We supply busbar trunking that carries power from transformers to switchboards and up through buildings. We need a straight feeder length, without tap-offs, that site crews can hang and join with the joint pack we already make.

1. Volume: 3,000 a year. Factory cost at most €700, with copper at €9/kg.
2. Three phases, neutral and earth: 690 V (1,000 V insulation, 8 kV impulse), 2,000 A, 50 Hz. Fault rating 65 kA for 1 s, 143 kA peak. IEC 61439-6 applies.
3. Phase resistance at most 0.030 mΩ/m at 20 °C.
4. Indoors at 35 °C, with dust and splashing: IP54 once joined. Outer surfaces at most 40 K above the air.
5. The joint pack takes two rows of flat tinned tips, row middles 125 mm apart. From left to right: N, A, B, C, each 3 x 110 mm at 17 mm pitch, N 26.25 mm left of centre; then earth, 1.5 x 110 mm, 12 mm beyond C. Tips end 5 mm inside the overall length and are bare for at least 35 mm. The pack slides between two side faces, 80 mm apart, which the length must provide.
6. Length 1,000 mm overall; neighbours stand 30 mm apart.
7. Joint covers are 2 mm plates, top and bottom, each held to a length by two M8x16 screws 97 mm apart, 113 mm in from its end.
8. It runs level or up a riser. Brackets, up to 2 m apart, fit a housing 128 mm wide; M10 hangers stand 97 mm apart. It must carry 90 kg besides itself.
9. At most 330 mm high, and 50 kg, for two fitters.
10. The exposed ends must take a 150 N push by hand.
11. A failed insulation test must not condemn the whole length.
12. We are a busbar works. We do not weld aluminium.

## Design

**What the pack has already decided**

The joint pack fixes the tips, so each pole has two bars in parallel. A 3 x 110 mm bar with round edges has 328 mm², so a pole has 656 mm² and runs at 3.05 A/mm². In copper that is 17.24/656 = 0.026 mΩ/m. Aluminium of the same section gives about 0.044 and fails the 0.030 limit. The bars are copper: about 26 kg, or €235, a third of the cost aim. Everything round them has to be cheap to make.

**Bars in air, or bars in a stack**

I could run the bars straight through at the pack's 17 mm pitch, insulated by air. The fault decides against it. Half of 143 kA flows in each tier, and between tall sheets the pressure is μ0(71.5 kA/0.11 m)²/2 = 2.65 bar. Some field escapes at the edges, so I take 2.5 bar, or 27.5 N per mm of bar. A 3 mm bar has a section modulus of 165 mm³ and yields at about 200 MPa, so it needs a support every √(12 x 200 x 165/27.5) = 120 mm. That is six or seven insulating combs in every length, and the heat would still have to cross air.

So I wrap each live bar in 0.5 mm of polyester film and lay the bars face to face at 4 mm pitch. They support each other along the whole housing and pass their heat through film into metal. Phases have 1 mm of film between them. A 0.25 mm liner on each side of the live group makes 0.75 mm to earthed metal. With the 1.5 mm earth bar at the right, the stack is 18 mm thick.

**Two short webs instead of one tall one**

Aluminium channels stand on both sides of the stack, with their flanges turned outward to a plate above and below. One pair of channels could span both rows, but bending stress grows with the square of the span. A 4 mm web spanning 115 mm sees 0.25 x 115²/8 = 413 N·mm per mm of length, or 155 MPa. Spanning 234 mm, with both rows pressing on it, it would see over 500 MPa, and 6061-T6 yields at 240. So each row becomes a closed tier with its own inner plate, and the two tiers are bolted back to back. This also answers the insulation test: each tier is tested alone, and a bad one costs half a length.

Steel would hold the pressure with 3 mm webs. With 2 mm covers that housing weighs about 21 kg, against 10 kg in aluminium, and takes the length to 52 kg. It also conducts heat less well. I choose extruded 6061-T6, powder coated dark to help it radiate, and masked at the earth contacts. Three dies serve the housing: cover, tier plate and channel.

**Clamping a stack of uncertain thickness**

Bolts through the bars would need sleeved holes in live copper. I prefer friction. Each web is extruded with a 0.5 mm bow toward the stack, and a press springs it flat. As a pinned strip it then pushes with 0.08 N/mm², or 7 to 8 kN over its area, at about 50 MPa. At a friction of 0.2 the two faces hold about 3 kN lengthwise. The live bars of a tier weigh 115 N, so a new length is safe in a riser. Once riveted, the corners are stiffer than pins, so creep costs more than its share of the bow: after 0.2 mm I estimate that 1.5 kN remains, still to be tested.

I expect the stack to vary by 0.7 mm. Flanges drilled beforehand for the thickest stack would leave the thinnest one less than a third of the 1 mm total bow. So the flanges stay undrilled. Self-piercing rivets pass pilot holes in the covers and tier plates and flare in the flange wherever it lies. This also avoids aluminium welding. With four rivets a seam at 233 mm pitch, an inner rivet takes 0.25 x 59.5 x 233 = 3.5 kN in a fault. Its countersunk head and shank bear on 17.5 mm² of the 3 mm plate, so that is about 200 MPa, and about 265 with the clamp force added, against a bearing yield of about 340. The rivet's own shear strength, against 4.6 kN, is to be had from its maker before release.

The earth bar has three M8 weld studs in one upright row at mid-length. Conical washers press it onto a tinned patch of its web, and copper and aluminium expand freely from there.

**From 4 mm pitch to 17 mm**

The bars have their bend corners 7 and 39 mm past the housing. Between these they shift sideways, and then they run straight to the tip at 95 mm. Outer bars shift 19.5 mm, inner ones 6.5 mm and the earth bar 28.5 mm. N and C use the same bar turned over, as do A and B. Drawn bar is cut, bent on a CNC bender and tinned. The film ends 38 mm short of the tip.

**Ends, covers and water**

The height limit leaves 47.5 mm beyond the bar edges. Seal and cover take 7.5, and I spend 24 on an end block for the joint cover. An M8 thread runs right through it at each side: the screw that holds the block enters 11.4 mm from below, and the joint cover's screw has 12.6 mm from above. At 12,000 blocks a year, milling the seats and pockets would cost too much, so they are die cast in A380.

The pack's side faces are 2 mm steel guards, stamped and bent once, then screwed to the blocks. Aluminium of that thickness would yield: I estimate 267 MPa near a corner under the 150 N push.

Sponge strips 6 mm thick close the bar edges, squeezed to 4 mm, or 4.5 over the unwrapped earth bar. Channels and tier plates stop 2 mm short of the covers at each end, which leaves room for a 3 mm gasket under the guards' flanges. The 12 mm hanger holes repeat in the tier plates and drain them.

Bought parts are the rivets, studs, nuts, washers and 22 low-head M8 screws.

**Order of assembly**

Blocks are screwed to the loose covers. On the left channel go liner, wrapped bars, second liner and earth bar, with the tips in a comb. Seals, earth channel, cover and tier plate follow. The press flattens the webs, the rivets are set and the earth nuts tightened. Each tier is flash tested, then the two are bolted together. Gaskets, guards and labels come last.

**Verdicts**

1. Volume and cost: not costed; a priced parts list is due before release. Turned-over bars, three profile dies, undrilled flanges and cast blocks serve the aim.
2. Voltage: the smallest bare gap is 9.75 mm, from C to earth, against the 8 mm needed for 8 kV. The film is to be tested. Fault: a web sees 205 MPa with clamping added, against 240, but the 10 mm stud holes in the earth web nearly double this at their edges, past yield. How far the yielding spreads has to be worked out before the type test; if it goes deep, the web must be thicker. 65 kA for 1 s heats the bars by about 70 K, which the film has yet to prove it stands.
3. Resistance: met, 0.026 mΩ/m.
4. Surface rise: estimated at 38 K, close to the limit; to be tested. If it runs hotter, the channels need cooling ribs. IP54: to be tested on a joined run. An open end has no protection.
5. Pack: met; 38 mm bare, side faces 80 mm apart. Only the earth tip's position prevents a reversed length.
6. Length: met, 1,000 mm.
7. Joint covers: met, threads 97 mm apart and 113 mm in, if each M8x16 has a 1.6 mm washer and a 2 mm spring washer. Without them it enters 14 mm and hits the block's screw.
8. Hanging: width 128 mm and hanger holes 97 mm apart, met. With 1,290 N at the middle of a 2 m span, 645 N·m puts under 10 MPa in a cover. The joint within that span and the cover's local bending at the hangers are to be tested.
9. Height 298 mm of 330 and mass 41 kg of 50: met.
10. Push: estimated at 0.75 of the S355's yield; to be tested. A stronger cold-forming grade is the remedy if it falls short.
11. Separate testing: met, tier by tier.
12. No aluminium welding: met.

The trade-off I watch most is friction as the only lengthwise hold on live bars, because it depends on how the film creeps. It stays open until the clamp force is measured on a heat-aged tier; if too little is left, the bars need an insulating stop.

design.py (build123d, millimetres) builds the pieces and their assembly, and ends with product, the parts list, where each made piece names the folder of its shop programs. Its other words: bodies: what moves as one, the first standing still; joins: how the copies of a body hold; order: each copy with the way it comes from, and how far; set: formed after fitting; part_of: the larger machine; carries: the load of its use; yearly: how many are made in a year; spec: the ratings, loads, sizes and flows of such a product; tools: tool points with their payload.

FILE: design.py
"""Sandwich busbar trunking: a straight two-tier feeder length, 3P + N + PE, 690 V, 2000 A."""
from math import radians, tan

from build123d import *


# Housing; the far end and the underside repeat the near end and the top
WIDTH, HEIGHT, LENGTH = 128, 298, 800
COVER_WALL = 3
COVER_LIP, COVER_SKIRT = 27, 6  # outward and inward from the cover's inner face
TIER_WIDTH, TIER_LIP = 124, 12
BEAD = 4.5  # width of the hooked edge of a lip
EDGE_R, ROOT_R = 0.5, 1
CHANNEL_WALL, CHANNEL_FLANGE = 4, 28  # the flange clears an M10 washer and nut at the hanger holes
WEB_CROWN = 0.5  # free bow of each web toward the stack; sprung flat, it clamps the bars with about 8 kN
COVER_Z = HEIGHT / 2 - COVER_LIP  # inner face, from the middle of the section
CHANNEL_HEIGHT = COVER_Z - COVER_WALL
TIER_Z = COVER_WALL + CHANNEL_HEIGHT / 2
HANGER_HOLE, HANGER_X, HANGER_INSET = 12, 48.5, 53  # ISO 273 coarse clearance for M10 lifting eyes or hanger bolts

# Conductors; the bare tips go into the maker's own joint pack, whose sizes no standard sets.
# Joined lengths stand 30 apart at the guards: the pack's sleeved M12 bolts pass there, and its side plates lap the guards.
BAR_WIDTH, BAR_THICK, EARTH_THICK = 110, 3, 1.5  # drawn half hard
WRAP = 0.5
LINER = 0.25
TIP_PITCH = 17
EARTH_PITCH = 12  # from phase C; this tip keys the joint, and stands clear of the guard for a 2 mm splice plate
THROAT, KNEE, WRAP_END, TIP = 7, 39, 57, 95  # beyond the end of the housing
BEND_R = 8  # on the centre line
STACK_PITCH = BAR_THICK + 2 * WRAP
STACK = 4 * STACK_PITCH + 2 * LINER + EARTH_THICK
LIVE_X = -EARTH_THICK / 2  # middle of the four live bars
EARTH_X = (STACK - EARTH_THICK) / 2

# Guard plates
GUARD_THICK, GUARD_HEIGHT, GUARD_REACH = 2, 293, 100
GUARD_X, GUARD_EDGE_X = 40, 13.5  # inner face, and edge of the flange
GUARD_BEND_R, GUARD_CORNER_R = 2, 10
GUARD_LAP_X, GUARD_LAP_HEIGHT = 10.5, 238  # behind the fanned bars the flange reaches over the webs
SLOT_LENGTH, SLOT_X = 13, 27.5  # ends two thicknesses short of the bend

INNER_OFFSET = (TIP_PITCH - STACK_PITCH) / 2
OUTER_OFFSET = 3 * INNER_OFFSET
EARTH_OFFSET = LIVE_X + 1.5 * TIP_PITCH + EARTH_PITCH - EARTH_X

# Seals
SEAL_THICK, SEAL_WIDTH = 6, STACK + 2  # sponge; the bar edges squeeze it to 4, and each web by 1
TONGUE_WIDTH, TONGUE_SIDE, TONGUE_REACH = 26, 3, 8
SEALED_LENGTH = LENGTH + 2 * GUARD_THICK  # over the guards' flanges
GASKET_THICK, GASKET_GAP = 3, 2  # sponge, free and squeezed; the end blocks are its stop
TIER_LENGTH = LENGTH - 2 * GASKET_GAP  # channels and tier plates

# End blocks
BLOCK_WIDTH, BLOCK_TOP_WIDTH, BLOCK_DEPTH = 120, 116, 20
BLOCK_HEIGHT, BLOCK_SHOULDER = COVER_LIP - COVER_WALL, 20
SEAT_DEPTH, SEAT_R = 2, 2.5  # seat for the joint cover's gasket
SEAT_FRONT, SEAT_BACK = (111, 7), (84, 16)  # width, reach
POCKET_WIDTH, POCKET_HEIGHT, POCKET_Z, POCKET_R = 84, 16, 11, 1.5
BLOCK_WALL, BOSS_D, BOSS_LENGTH = 4, 17, 13
CORE_SIZE, CORE_X, CORE_Y, CORE_DEPTH = (12, 5), 51, 4.5, 16
PEG_D, PEG_HEIGHT = 3, 1.5  # in the outer end of a guard's slot, under the washer
PEG_X = SLOT_X + (SLOT_LENGTH - PEG_D) / 2
DRAFT, CORE_DRAFT, CAST_R = 1.5, 3, 0.8

# Fasteners
THREAD, THREAD_PITCH, SCREW_HOLE = 8, 1.25, 9  # M8, ISO 273 medium
SCREW_LENGTH, HEAD_D, HEAD_HEIGHT, KEY, KEY_DEPTH = 20, 13, 5, 5, 3.8
WASHER_BORE, WASHER_D, WASHER_THICK = 8.4, 16, 1.6
LOCK_BORE, LOCK_D, LOCK_THICK, LOCK_SPLIT = 8.1, 14.8, 2, 0.5
GUARD_SCREW_X, GUARD_SCREW_Z = 25.5, 11  # on the block
BLOCK_SCREW_X, BLOCK_SCREW_Y, BLOCK_MOUTH = 48.5, 13, 9
BLOCK_SCREW_LENGTH = 18  # leaves the outer half of the thread to the joint cover's M8x16 with its washers
TIER_SCREW_X, TIER_SCREW_PITCH = 47.5, 300
RIVET_D, RIVET_LENGTH, RIVET_HEAD = 5.3, 9, 7.8  # self-piercing
RIVET_FLARE_D, RIVET_DEPTH = 6.5, 7.5  # as set
BUTTON_D, BUTTON_HEIGHT, BUTTON_DRAFT = 12, 2, 15  # what the rivet pushes into the riveter's die
RIVET_X, RIVET_INSET, RIVET_ROWS = 28.5, 50, 4
STUD_LENGTH, STUD_FLANGE_D, STUD_FLANGE, STUD_HOLE, STUD_PITCH = 20, 9, 1, 10, 35  # M8 earth studs
WIDE_WASHER_D, WIDE_WASHER_THICK = 24, 2
CONE_D, CONE_THICK, CONE_RISE = 18, 2, 0.5  # free it rises 0.6, so it presses with 3 kN
NUT_FLATS, NUT_HEIGHT = 13, 6.8
SLOT_Z = COVER_Z + COVER_WALL + GUARD_SCREW_Z

# Labels: width, length, and middle from the near end of the housing
POLE_LABEL, RATING_LABEL, WARNING_LABEL = (99, 18, 71), (99, 54, 127), (99, 45, 196)
LABEL_THICK, LABEL_R = 0.2, 1.5  # self-adhesive film, left blank

SIDES = (-1, 1)
RIVET_PITCH = (LENGTH - 2 * RIVET_INSET) / (RIVET_ROWS - 1)
RIVET_YS = [RIVET_INSET - LENGTH / 2 + row * RIVET_PITCH for row in range(RIVET_ROWS)]
RIVETS = [(side * RIVET_X, y) for side in SIDES for y in RIVET_YS]
CHANNEL_RIVETS = [(RIVET_X - STACK / 2, y) for y in RIVET_YS]
HANGERS = [(side * HANGER_X, end * (LENGTH / 2 - HANGER_INSET)) for side in SIDES for end in SIDES]
BLOCK_SCREWS = [(side * BLOCK_SCREW_X, end * (LENGTH / 2 - BLOCK_SCREW_Y)) for side in SIDES for end in SIDES]
TIER_SCREWS = [(side * TIER_SCREW_X, row * TIER_SCREW_PITCH) for side in SIDES for row in (-1, 0, 1)]
STUD_ZS = [-STUD_PITCH, 0, STUD_PITCH]  # all at mid-length, from where copper and aluminium expand freely
FACING = {-1: Rot(0, 180, 0), 1: Rot(0, 0, 0)}


def symmetric(right):
    """A whole outline from its right half."""
    return right + [(-x, *rest) for x, *rest in reversed(right)]


def lip(width, height):
    """Corners (x, z, radius) of a lip with a hooked edge, from its outer top to its root."""
    outer, inner, hook, under = width / 2, width / 2 - COVER_WALL, width / 2 - BEAD, height - COVER_WALL
    return [(outer, height, ROOT_R), (hook, height, EDGE_R), (hook, under, EDGE_R),
            (inner, under, EDGE_R), (inner, COVER_WALL, EDGE_R)]


COVER_SECTION = symmetric([(WIDTH / 2 - COVER_WALL, 0, ROOT_R), (WIDTH / 2 - COVER_WALL, -COVER_SKIRT, ROOT_R),
                           (WIDTH / 2, -COVER_SKIRT, ROOT_R), *lip(WIDTH, COVER_LIP)])
TIER_SECTION = symmetric([(TIER_WIDTH / 2, 0, EDGE_R), *lip(TIER_WIDTH, TIER_LIP)])
# Side channel
FLANGE = [(0, CHANNEL_HEIGHT / 2, EDGE_R), (CHANNEL_FLANGE, CHANNEL_HEIGHT / 2, EDGE_R),
          (CHANNEL_FLANGE, CHANNEL_HEIGHT / 2 - CHANNEL_WALL, ROOT_R),
          (CHANNEL_WALL, CHANNEL_HEIGHT / 2 - CHANNEL_WALL, CHANNEL_WALL)]


def extrusion(section, length):
    """A housing profile along y, cut to length."""
    with BuildPart() as profile:
        with BuildSketch(Plane.XZ) as sketch:
            Polygon(*[(x, z) for x, z, _ in section], align=None)
            for x, z, radius in section:
                fillet(sketch.vertices().sort_by_distance((x, z, 0))[0], radius)
        extrude(amount=length / 2, both=True)
    return profile.part


def make_cover_rivet():
    """As set: the head flush at z = 0; the shank passes a pilot hole, pierces the undrilled flange and flares in it."""
    shank, head, flare = RIVET_D / 2, RIVET_HEAD / 2, RIVET_FLARE_D / 2
    with BuildPart() as rivet:  # solid, with the slug in its hollow shank
        with BuildSketch(Plane.XZ):
            Polygon((0, 0), (0, -RIVET_DEPTH), (flare, -RIVET_DEPTH), (shank, -COVER_WALL), (shank, shank - head),
                    (head, 0), align=None)
        revolve(axis=Axis.Z)
    return rivet.part


def make_cover():
    with BuildPart() as cover:
        add(extrusion(COVER_SECTION, LENGTH))
        with Locations((0, 0, COVER_WALL)):
            with Locations(*RIVETS):
                CounterSinkHole(RIVET_D / 2, RIVET_HEAD / 2, counter_sink_angle=90)
            with Locations(*HANGERS):
                Hole(HANGER_HOLE / 2)
            with Locations(*BLOCK_SCREWS):
                Hole(SCREW_HOLE / 2)
    return cover.part


def make_tier_plate():
    """Closes a tier, which is then tested by itself; two tiers are bolted back to back."""
    with BuildPart() as plate:
        add(extrusion(TIER_SECTION, TIER_LENGTH))
        with Locations(*[Pos(x, y) * FACING[-1] for x, y in RIVETS]):
            CounterSinkHole(RIVET_D / 2, RIVET_HEAD / 2, counter_sink_angle=90)
        with Locations(*TIER_SCREWS):
            Hole(SCREW_HOLE / 2)
        with Locations(*HANGERS):  # they drain the gutters inside the lips and pass a hanger rod
            Hole(HANGER_HOLE / 2)
    return plate.part


def channel_blank(stud_zs, crown=WEB_CROWN):
    """As extruded, the web is a leaf spring: it is bowed toward the stack at -x, and the flanges toe in with it."""
    top = CHANNEL_HEIGHT / 2
    flange = [(x, z - 2 * crown * x / top, radius) for x, z, radius in FLANGE]
    with BuildPart() as channel:
        add(extrusion([(x, -z, radius) for x, z, radius in flange] + flange[::-1], TIER_LENGTH))
        if crown:
            for x, mode in ((0, Mode.ADD), (CHANNEL_WALL, Mode.SUBTRACT)):
                half = top - 2 * x - ROOT_R
                with BuildSketch(Plane.XZ):
                    with BuildLine():
                        ThreePointArc((x, -half), (x - crown, 0), (x, half))
                        Line((x, half), (x, -half))
                    make_face()
                extrude(amount=TIER_LENGTH / 2, both=True, mode=mode)
        for z in stud_zs:
            with Locations(Plane((0, 0, z), z_dir=(1, 0, 0))):
                Hole(STUD_HOLE / 2)
    return channel.part


def closed_channel(stud_zs):
    """As riveted in the press: the bare back of the web is sprung flat on the stack, grips it and takes its heat."""
    flanges = [Pos(x, y) * FACING[side] * Pos(0, 0, CHANNEL_HEIGHT / 2) for side in SIDES for x, y in CHANNEL_RIVETS]
    rivet = make_cover_rivet()
    with BuildPart() as channel:
        add(channel_blank(stud_zs, crown=0))
        with BuildSketch(*[Plane(at).offset(-CHANNEL_WALL) for at in flanges]):
            Circle(BUTTON_D / 2)
        extrude(amount=-BUTTON_HEIGHT, taper=BUTTON_DRAFT)
        with Locations(*[at * Pos(0, 0, COVER_WALL) for at in flanges]):
            add(rivet, mode=Mode.SUBTRACT)
    return channel.part


def make_side_channel():
    return closed_channel([])


def make_earth_channel():
    """The right side channel: three studs draw the earth bar onto a tinned patch of its web and so earth the housing."""
    return closed_channel(STUD_ZS)


def fanned(thick, offset, reach, skin=0):
    """A round-edged bar on edge, with both ends set toward +x by offset; with skin, the sleeve round it."""
    far = [(0, LENGTH / 2 + THROAT), (offset, LENGTH / 2 + KNEE), (offset, LENGTH / 2 + reach)]
    with BuildPart() as bar:
        with BuildLine() as path:
            FilletPolyline(*[(x, -y) for x, y in reversed(far)], *far, radius=BEND_R)
        with BuildSketch(Plane.XZ.offset(LENGTH / 2 + reach)):
            with Locations((offset, 0)):
                SlotOverall(BAR_WIDTH + 2 * skin, thick + 2 * skin, rotation=90)
                if skin:
                    SlotOverall(BAR_WIDTH, thick, rotation=90, mode=Mode.SUBTRACT)
        sweep(path=path.wire())
    return bar.part


def make_outer_bar():
    return fanned(BAR_THICK, OUTER_OFFSET, TIP)


def make_inner_bar():
    return fanned(BAR_THICK, INNER_OFFSET, TIP)


def make_earth_bar():
    return fanned(EARTH_THICK, EARTH_OFFSET, TIP)


def make_outer_wrap():
    return fanned(BAR_THICK, OUTER_OFFSET, WRAP_END, WRAP)


def make_inner_wrap():
    return fanned(BAR_THICK, INNER_OFFSET, WRAP_END, WRAP)


def make_stack_liner():
    """Second insulation between the live bars and earthed metal."""
    with BuildPart() as liner:
        with BuildSketch():
            RectangleRounded(BAR_WIDTH, SEALED_LENGTH, ROOT_R)
        extrude(amount=LINER)
    return liner.part


def make_throat_seal():
    """Cushions the bar edges and seals the long seams; its tongues keep the wraps off the sawn ends."""
    with BuildPart() as seal:
        with BuildSketch():
            with BuildLine():
                x, y = TONGUE_WIDTH / 2, SEALED_LENGTH / 2
                Polyline((-x, y + TONGUE_SIDE), (-x, y), (x, y), (x, y + TONGUE_SIDE))
                ThreePointArc((x, y + TONGUE_SIDE), (0, y + TONGUE_REACH), (-x, y + TONGUE_SIDE))
            make_face()
            mirror(about=Plane.XZ)
            Rectangle(SEAL_WIDTH, SEALED_LENGTH)
        extrude(amount=SEAL_THICK)
    return seal.part


def make_end_gasket():
    """Lies on the sawn ends of one side's channels, under the guard's flange; its tab covers the tier plates' seam."""
    with BuildPart() as gasket:
        with BuildSketch():
            with Locations((STACK / 2, 0)):
                Rectangle(CHANNEL_FLANGE, 2 * COVER_Z, align=(Align.MIN, Align.CENTER))
                Rectangle(STACK / 2, 2 * COVER_WALL, align=(Align.MAX, Align.CENTER))
        extrude(amount=GASKET_THICK)
    return gasket.part


def block_casting():
    """The end block before its holes: front face on y = 0, standing on z = 0."""
    lean = tan(radians(DRAFT))
    with BuildPart() as block:
        with BuildSketch(Plane.XZ):
            Polygon(*symmetric([(BLOCK_WIDTH / 2, 0), (BLOCK_WIDTH / 2 - lean * BLOCK_SHOULDER, BLOCK_SHOULDER),
                                (BLOCK_TOP_WIDTH / 2 + lean * (BLOCK_HEIGHT - BLOCK_SHOULDER), BLOCK_SHOULDER),
                                (BLOCK_TOP_WIDTH / 2, BLOCK_HEIGHT)]), align=None)
        extrude(amount=-BLOCK_DEPTH)
        # Gasket seat, open to the front
        with BuildSketch(Plane.XY.offset(BLOCK_HEIGHT)) as seat:
            for width, reach in (SEAT_FRONT, SEAT_BACK):
                Rectangle(width, 2 * reach)
            fillet(seat.vertices(), SEAT_R)
        extrude(amount=-SEAT_DEPTH, taper=CORE_DRAFT, mode=Mode.SUBTRACT)
        fillet(block.edges(Select.LAST).group_by(Axis.Z)[0].sort_by(Axis.Y)[1:], EDGE_R)
        # Hollow back, down to the bosses of the guard screws
        with BuildSketch(Plane.XZ.offset(-BLOCK_DEPTH)):
            with Locations((0, POCKET_Z)):
                RectangleRounded(POCKET_WIDTH, POCKET_HEIGHT, POCKET_R)
        extrude(amount=BLOCK_DEPTH - BOSS_LENGTH, taper=CORE_DRAFT, mode=Mode.SUBTRACT)
        # Deeper beside the bosses
        with BuildSketch(Plane.XZ.offset(-BOSS_LENGTH)) as cells:
            with Locations((0, POCKET_Z)):
                Rectangle(POCKET_WIDTH - 2 * POCKET_R, POCKET_HEIGHT - 2 * POCKET_R)
            with Locations(*[(side * GUARD_SCREW_X, GUARD_SCREW_Z) for side in SIDES]):
                Circle(BOSS_D / 2, mode=Mode.SUBTRACT)
            fillet(cells.vertices(), POCKET_R)
        extrude(amount=BOSS_LENGTH - BLOCK_WALL, taper=CORE_DRAFT, mode=Mode.SUBTRACT)
        fillet(block.edges(Select.LAST).group_by(Axis.Y)[0], CAST_R)
        # Both ends are cored from below
        with BuildSketch():
            with Locations(*[(side * CORE_X, CORE_Y) for side in SIDES]):
                RectangleRounded(*CORE_SIZE, POCKET_R)
        extrude(amount=CORE_DEPTH, taper=CORE_DRAFT, mode=Mode.SUBTRACT)
        fillet(block.edges(Select.LAST).group_by(Axis.Z)[-1], EDGE_R)
        # Pegs stop the guards from sliding toward the bars
        with BuildSketch(Plane.XZ):
            with Locations(*[(side * PEG_X, GUARD_SCREW_Z) for side in SIDES]):
                Circle(PEG_D / 2)
        extrude(amount=PEG_HEIGHT, taper=CORE_DRAFT)
    return block.part


def make_end_block():
    with BuildPart() as block:
        add(block_casting())
        with Locations(*[(side * BLOCK_SCREW_X, BLOCK_SCREW_Y, BLOCK_HEIGHT) for side in SIDES]):
            CounterSinkHole(THREAD / 2, BLOCK_MOUTH / 2, counter_sink_angle=90)
        with Locations(Plane.XZ):
            with Locations(*[(side * GUARD_SCREW_X, GUARD_SCREW_Z) for side in SIDES]):
                Hole(THREAD / 2)
    return block.part


def make_guard_plate():
    """Its flange lies on the end blocks at y = 0, its blade stands beside the tips."""
    outer = GUARD_X + GUARD_THICK
    with BuildPart() as guard:
        with BuildSketch() as plan:
            Polygon((GUARD_EDGE_X, 0), (GUARD_EDGE_X, -GUARD_THICK), (GUARD_X, -GUARD_THICK),
                    (GUARD_X, -GUARD_REACH), (outer, -GUARD_REACH), (outer, 0), align=None)
            fillet(plan.vertices().sort_by_distance((outer, 0, 0))[0], GUARD_BEND_R + GUARD_THICK)
            fillet(plan.vertices().sort_by_distance((GUARD_X, -GUARD_THICK, 0))[0], GUARD_BEND_R)
        extrude(amount=GUARD_HEIGHT / 2, both=True)
        fillet(guard.edges().filter_by(Axis.X).group_by(Axis.Y)[0], GUARD_CORNER_R)
        with BuildSketch(Plane.XZ):
            with Locations((GUARD_LAP_X, 0)):
                Rectangle(GUARD_EDGE_X - GUARD_LAP_X, GUARD_LAP_HEIGHT, align=(Align.MIN, Align.CENTER))
        extrude(amount=GUARD_THICK)
        fillet(guard.edges().filter_by(Axis.Y).filter_by_position(Axis.X, 0, SLOT_X), ROOT_R)
        with BuildSketch(Plane.XZ):
            with Locations(*[(SLOT_X, side * SLOT_Z) for side in SIDES]):
                SlotOverall(SLOT_LENGTH, SCREW_HOLE)
        extrude(amount=GUARD_THICK, mode=Mode.SUBTRACT)
    return guard.part


def label(width, length):
    with BuildPart() as film:
        with BuildSketch():
            RectangleRounded(width, length, LABEL_R)
        extrude(amount=LABEL_THICK)
    return film.part


def make_pole_label():
    return label(*POLE_LABEL[:2])


def make_rating_label():
    return label(*RATING_LABEL[:2])


def make_warning_label():
    return label(*WARNING_LABEL[:2])


def make_screw(length=SCREW_LENGTH):
    """DIN 7984 M8."""
    with BuildPart() as screw:
        with BuildSketch():
            Circle(HEAD_D / 2)
        extrude(amount=HEAD_HEIGHT)
        with BuildSketch():
            Circle(THREAD / 2)
        extrude(amount=-length)
        rims = screw.edges().filter_by(GeomType.CIRCLE).sort_by(Axis.Z)
        chamfer([rims[0], rims[-1]], THREAD_PITCH / 2)
        with BuildSketch(Plane.XY.offset(HEAD_HEIGHT)):
            RegularPolygon(KEY / 2, 6, major_radius=False)
        extrude(amount=-KEY_DEPTH, mode=Mode.SUBTRACT)
    return screw.part


def make_block_screw():
    return make_screw(BLOCK_SCREW_LENGTH)


def make_washer(diameter=WASHER_D, thick=WASHER_THICK):
    """ISO 7089 M8."""
    with BuildPart() as washer:
        with BuildSketch():
            Circle(diameter / 2)
            Circle(WASHER_BORE / 2, mode=Mode.SUBTRACT)
        extrude(amount=thick)
    return washer.part


def make_wide_washer():
    """ISO 7093 M8."""
    return make_washer(WIDE_WASHER_D, WIDE_WASHER_THICK)


def make_conical_washer():
    """DIN 6796 M8, as tightened."""
    bore, rim = WASHER_BORE / 2, CONE_D / 2
    with BuildPart() as washer:
        with BuildSketch(Plane.XZ):
            Polygon((rim, 0), (rim, CONE_THICK), (bore, CONE_RISE + CONE_THICK), (bore, CONE_RISE), align=None)
        revolve(axis=Axis.Z)
    return washer.part


def make_spring_washer():
    """DIN 127 B M8, pressed flat."""
    with BuildPart() as washer:
        with BuildSketch():
            Circle(LOCK_D / 2)
            Circle(LOCK_BORE / 2, mode=Mode.SUBTRACT)
            Rectangle(LOCK_D, LOCK_SPLIT, align=(Align.MIN, Align.CENTER), mode=Mode.SUBTRACT)
        extrude(amount=LOCK_THICK)
    return washer.part


def make_earth_stud():
    """ISO 13918 PT M8, welded by capacitor discharge to the earth bar's outer face; the inner face stays smooth."""
    with BuildPart() as stud:
        with BuildSketch():
            Circle(THREAD / 2)
        extrude(amount=STUD_LENGTH)
        chamfer(stud.edges().sort_by(Axis.Z)[-1], THREAD_PITCH / 2)
        with BuildSketch():
            Circle(STUD_FLANGE_D / 2)
        extrude(amount=STUD_FLANGE)
    return stud.part


def make_nut():
    """ISO 4032 M8."""
    with BuildPart() as nut:
        with BuildSketch():
            RegularPolygon(NUT_FLATS / 2, 6, major_radius=False)
        extrude(amount=NUT_HEIGHT)
        Hole(THREAD / 2)
    return nut.part


if __name__ == "__main__":
    cover, tier_plate = make_cover(), make_tier_plate()
    side_channel, earth_channel = make_side_channel(), make_earth_channel()
    outer_bar, inner_bar, earth_bar = make_outer_bar(), make_inner_bar(), make_earth_bar()
    outer_wrap, inner_wrap, liner = make_outer_wrap(), make_inner_wrap(), make_stack_liner()
    seal, gasket, block, guard = make_throat_seal(), make_end_gasket(), make_end_block(), make_guard_plate()
    screw, block_screw, washer, spring_washer = make_screw(), make_block_screw(), make_washer(), make_spring_washer()
    wide_washer, conical_washer = make_wide_washer(), make_conical_washer()
    rivet, stud, nut = make_cover_rivet(), make_earth_stud(), make_nut()

    # Copies count from below and from the near end.
    middle = Pos(0, 0, HEIGHT / 2)
    ends = [Rot(0, 0, turn) * Pos(0, -LENGTH / 2, 0) for turn in (0, 180)]
    halves = [middle * FACING[side] for side in SIDES]
    tiers = [middle * Pos(0, 0, side * TIER_Z) for side in SIDES]
    cover_faces = [half * Pos(0, 0, COVER_Z + COVER_WALL) for half in halves]
    outers, inners = ([tier * Pos(LIVE_X + side * place * STACK_PITCH, 0, 0) * FACING[side] for tier in tiers for side in SIDES]
                      for place in (1.5, 0.5))
    liners = [tier * Pos(LIVE_X + side * 2 * STACK_PITCH, 0, 0) * Rot(0, side * 90, 0) for tier in tiers for side in SIDES]
    rivets = [tier * Pos(x, y) * FACING[side] * Pos(0, 0, CHANNEL_HEIGHT / 2 + COVER_WALL)
              for tier in tiers for side in SIDES for x, y in RIVETS]
    blocks = [face * end for face in cover_faces for end in ends]
    guards = [middle * end * FACING[side] for end in ends for side in SIDES]
    block_seats = [at * Pos(side * BLOCK_SCREW_X, BLOCK_SCREW_Y, -COVER_WALL) * Rot(180, 0, 0) for at in blocks for side in SIDES]
    guard_seats = [at * Pos(side * GUARD_SCREW_X, -GUARD_THICK, GUARD_SCREW_Z) * Rot(90, 0, 0) for at in blocks for side in SIDES]
    nut_seats, tier_seats = ([middle * Pos(x, y, side * COVER_WALL) * FACING[side] for x, y in TIER_SCREWS] for side in SIDES)
    seats = block_seats + guard_seats + tier_seats
    head = Pos(0, 0, WASHER_THICK + LOCK_THICK)
    stud_seats = [tier * Pos(STACK / 2 + CHANNEL_WALL, 0, z) * Rot(0, 90, 0) for tier in tiers for z in STUD_ZS]
    top = cover_faces[1] * ends[0]

    assembly = Compound(children=[
        *[half * Pos(0, 0, COVER_Z) * cover for half in halves],  # Cover
        *[half * tier_plate for half in halves],  # Tier plate
        *[tier * FACING[-1] * Pos(STACK / 2, 0, 0) * side_channel for tier in tiers],  # Side channel
        *[tier * Pos(STACK / 2, 0, 0) * earth_channel for tier in tiers],  # Earth channel
        *[at * rivet for at in rivets],  # Cover rivet
        *[at * outer_bar for at in outers],  # Outer bar
        *[at * inner_bar for at in inners],  # Inner bar
        *[at * outer_wrap for at in outers],  # Outer wrap
        *[at * inner_wrap for at in inners],  # Inner wrap
        *[tier * Pos(EARTH_X, 0, 0) * earth_bar for tier in tiers],  # Earth bar
        *[at * Pos(0, 0, -CHANNEL_WALL) * stud for at in stud_seats],  # Earth stud
        *[at * wide_washer for at in stud_seats],  # Wide washer
        *[at * Pos(0, 0, WIDE_WASHER_THICK) * conical_washer for at in stud_seats],  # Conical washer
        *[at * Pos(0, 0, WIDE_WASHER_THICK + CONE_RISE + CONE_THICK) * nut for at in stud_seats],  # Nut
        *[at * liner for at in liners],  # Stack liner
        *[tier * FACING[side] * Pos(0, 0, CHANNEL_HEIGHT / 2 - SEAL_THICK) * seal for tier in tiers for side in SIDES],  # Throat seal
        *[at * Pos(0, GASKET_GAP, 0) * Rot(90, 0, 0) * gasket for at in guards],  # End gasket
        *[at * block for at in blocks],  # End block
        *[at * guard for at in guards],  # Guard plate
        *[at * washer for at in seats + nut_seats],  # Washer
        *[at * Pos(0, 0, WASHER_THICK) * spring_washer for at in seats],  # Spring washer
        *[at * head * block_screw for at in block_seats],  # Block screw
        *[at * head * screw for at in guard_seats + tier_seats],  # Screw
        *[at * Pos(0, 0, WASHER_THICK) * nut for at in nut_seats],  # Nut
        top * Pos(0, POLE_LABEL[2], 0) * make_pole_label(),  # Pole label-1
        top * Pos(0, RATING_LABEL[2], 0) * make_rating_label(),  # Rating label-1
        top * Pos(0, WARNING_LABEL[2], 0) * make_warning_label(),  # Warning label-1
    ])


RIGHT, NEAR, FAR, DOWN, UP = [1, 0, 0], [0, -1, 0], [0, 1, 0], [0, 0, -1], [0, 0, 1]
LABELS = ["Pole label-1", "Rating label-1", "Warning label-1"]


def put(piece, numbers, way, travel=40):
    return {"put": [f"{piece}-{n}" for n in numbers], "from": way, "travel": travel}


def share(tier, count):
    """The numbers of one tier's copies."""
    return range((tier - 1) * count + 1, tier * count + 1)


def built(name, steps, way):
    """A group is built aside, then put in."""
    return [{"group": name, "steps": steps}, {"put": [f"@{name}"], "from": way, "travel": HEIGHT / 2}]


def screwed(screw, numbers, way):
    washers = [n if screw == "Block screw" else n + 2 * len(BLOCK_SCREWS) for n in numbers]
    return [put("Washer", washers, way, 30), put("Spring washer", washers, way, 30), put(screw, numbers, way, 30)]


def wrapped(kind, n):
    return built(f"wrapped {kind.lower()} bar {n}",
                 [{"put": [f"{kind} bar-{n}"]}, {"put": [f"{kind} wrap-{n}"], "in_place": "wound"}], RIGHT)


def closed_tier(tier):
    """N, A, B, C and PE are laid on the left channel's web, their tips in a comb that sets height and reach.
    A press springs both webs flat on the stack, however thick it is, and holds them until all rivets are set."""
    left, right = share(tier, 2)
    outward, inward = (DOWN, UP) if tier == 1 else (UP, DOWN)
    studs, screws = share(tier, len(STUD_ZS)), share(tier, len(BLOCK_SCREWS))
    return [{"put": [f"Side channel-{tier}"]}, put("Stack liner", [left], RIGHT),
            *wrapped("Outer", left), *wrapped("Inner", left), *wrapped("Inner", right), *wrapped("Outer", right),
            put("Stack liner", [right], RIGHT),
            *built(f"studded earth bar {tier}", [{"put": [f"Earth bar-{tier}"]}, put("Earth stud", studs, RIGHT)], RIGHT),
            put("Throat seal", [left], DOWN), put("Throat seal", [right], UP), put("Earth channel", [tier], RIGHT),
            *built(f"cover with blocks {tier}", [{"put": [f"Cover-{tier}"]}, put("End block", [left], NEAR),
                                                 put("End block", [right], FAR),
                                                 *screwed("Block screw", screws, inward)], outward),
            put("Tier plate", [tier], inward),
            put("Cover rivet", share(left, len(RIVETS)), DOWN), put("Cover rivet", share(right, len(RIVETS)), UP),
            *[put(piece, studs, RIGHT) for piece in ("Wide washer", "Conical washer", "Nut")]]


def guarded(n, side, end):
    """The gasket is stuck on first; the guard comes in from the side and is laid on it, over the pegs."""
    return [{"put": [f"{piece}-{n}"], "path": [[0, end * GUARD_THICK, 0], [side * 60, 0, 0]]}
            for piece in ("End gasket", "Guard plate")]


def m8(start, end):
    return [{"male": True, "d": THREAD, "pitch": THREAD_PITCH, "from": [0, 0, start], "to": [0, 0, end]}]


PAINTED = {"material": "aluminium 6061-T6", "finish": "#454b55 paint"}  # bare where they meet, so all are earthed
LIVE = {"material": "copper ETP", "finish": "tinned copper"}
SPONGE = {"material": "foam", "finish": "black rubber"}  # self-adhesive closed-cell EPDM
ZINC = {"material": "zinc steel", "finish": "zinc steel"}
FILM = {"material": "insulation winding", "finish": "#e4e1c8 plastic"}  # adhesive polyester film, class B

product = {
    "name": "Sandwich busbar trunking section, 2000 A",
    "yearly": 3000,
    "part_of": "busbar trunking run",
    "pieces": {
        "Cover": {"folder": "cover", **PAINTED},
        "Tier plate": {"folder": "tier_plate", **PAINTED},
        "Side channel": {"folder": "side_channel", **PAINTED, "set": True},  # the rivets form their buttons
        "Earth channel": {"folder": "earth_channel", **PAINTED, "set": True},
        "Outer bar": {"folder": "outer_bar", **LIVE},
        "Inner bar": {"folder": "inner_bar", **LIVE},
        "Earth bar": {"folder": "earth_bar", "material": "copper ETP", "finish": "tin"},
        "Outer wrap": {"folder": "outer_wrap", **FILM},
        "Inner wrap": {"folder": "inner_wrap", **FILM},
        "Stack liner": {"folder": "stack_liner", "material": "polyester film", "finish": "#e4e1c8 plastic"},
        "Throat seal": {"folder": "throat_seal", **SPONGE},
        "End gasket": {"folder": "end_gasket", **SPONGE},
        "End block": {"folder": "end_block", "material": "aluminium A380", "finish": "aluminium"},
        "Guard plate": {"folder": "guard_plate", "material": "structural steel S355",
                        "finish": "zinc steel"},
        "Pole label": {"folder": "pole_label", "material": "polyester film", "finish": "#d5dae2 plastic"},
        "Rating label": {"folder": "rating_label", "material": "polyester film", "finish": "#d5dae2 plastic"},
        "Warning label": {"folder": "warning_label", "material": "polyester film", "finish": "#aab2bd plastic"},
        "Screw": {"bought": "low-head socket screw DIN 7984 M8x20", **ZINC, "grams": 11, "threads": m8(0, -SCREW_LENGTH)},
        "Block screw": {"bought": "low-head socket screw DIN 7984 M8x18", **ZINC, "grams": 10,
                        "threads": m8(0, -BLOCK_SCREW_LENGTH)},
        "Washer": {"bought": "ISO7089 M8", "finish": "zinc steel"},
        "Spring washer": {"bought": "spring lock washer M8, DIN 127 B, 8.1 x 14.8 x 2", **ZINC, "grams": 1.6},
        "Wide washer": {"bought": "large or penny washer ISO7093 M8, 24 x 2, zinc steel", **ZINC, "grams": 6.2},
        "Conical washer": {"bought": "conical spring washer M8, DIN 6796, 8.4 x 18 x 2, 2.6 high when free",
                           "material": "spring steel", "finish": "zinc steel", "grams": 3.1},
        "Nut": {"bought": "ISO4032 M8", "finish": "zinc steel"},
        "Cover rivet": {"bought": f"self-piercing rivet {RIVET_D} x {RIVET_LENGTH}, countersunk, hardened boron steel",
                        **ZINC, "grams": 1.1, "set": True},
        "Earth stud": {"bought": "weld stud M8 x 20, ISO 13918 PT, brass CuZn37", "material": "brass C260", "finish": "tin",
                       "grams": 7, "threads": m8(2 * STUD_FLANGE, STUD_LENGTH)},
    },
    "bodies": {"section": []},
    "joins": [  # the live bars are held by the sprung webs, with 3 kN of friction a tier against 115 N of weight
        *[[f"{kind} wrap-{n}", f"{kind} bar-{n}", "glue"] for kind in ("Outer", "Inner") for n in range(1, 5)],
        *[[f"Stack liner-{n}", f"Outer wrap-{n}", "glue"] for n in range(1, 5)],  # self-adhesive
        *[[f"Throat seal-{seal}", f"{kind} wrap-{n}", "glue"]  # self-adhesive, so it stays put while the tier is closed
          for tier in ((1, 2), (3, 4)) for seal in tier for n in tier for kind in ("Outer", "Inner")],
        *[[f"Cover rivet-{RIVET_ROWS * row + n + 1}", f"{kind} channel-{row // 4 + 1}", "stake"]
          for row, kind in enumerate(4 * ["Side", "Earth"]) for n in range(RIVET_ROWS)],
        *[[f"End gasket-{n}", f"{kind} channel-{tier}", "glue"]
          for n, kind in enumerate(("Side", "Earth", "Earth", "Side"), 1) for tier in (1, 2)],
        *[[f"Earth stud-{n + 1}", f"Earth bar-{n // 3 + 1}", "weld"] for n in range(6)],
        *[[name, "Cover-2", "glue"] for name in LABELS],
    ],
    "order": [
        *closed_tier(1), *built("upper tier", closed_tier(2), UP),
        *screwed("Screw", range(9, 15), UP), put("Washer", range(23, 29), DOWN), put("Nut", range(7, 13), DOWN),
        *guarded(1, -1, -1), *guarded(2, 1, -1), *screwed("Screw", [1, 2, 5, 6], NEAR),
        *guarded(3, 1, 1), *guarded(4, -1, 1), *screwed("Screw", [3, 4, 7, 8], FAR),
        {"put": LABELS, "from": UP, "travel": 40},
    ],
    "carries": [{"on": ["Cover-2"], "newtons": 1290}],  # IEC 61439-6 heavy load: its own mass and 90 kg
    "spec": {
        "size": [LENGTH + 2 * GUARD_REACH, WIDTH, HEIGHT], "grams": 41000,
        "volts": 690, "amps": 2000, "hz": 50, "ka": 65, "bil_kv": 8, "watts_lost": 410, "cooling": "AN",
        "ip": 54,  # once joined and covered
        "loads": [
            {"on": "Guard plate-1", "newtons": 150, "way": RIGHT,  # a hand on the guard's free edge
             "at": [-GUARD_X - GUARD_THICK, -LENGTH / 2 - TIP, HEIGHT / 2]},
            # No fluid: at 143 kA peak the bars press this hard on the webs for some milliseconds
            {"in": "Earth channel-2", "bar": 2.5}],
        "mates": [*[[f"End block-{n}", "M8"] for n in range(1, 5)],
                  ["Cover-2", f"holes {2 * HANGER_X:g}"],
                  ["Outer bar-1", "joint pack blade 110x3"]],
        # The joint packs and their covers belong to the run and come off first.
        "swap": {"pull": UP, "grip": "Cover-2", "release": "joint pack bolts", "live": False, "tools": True},
    },
}
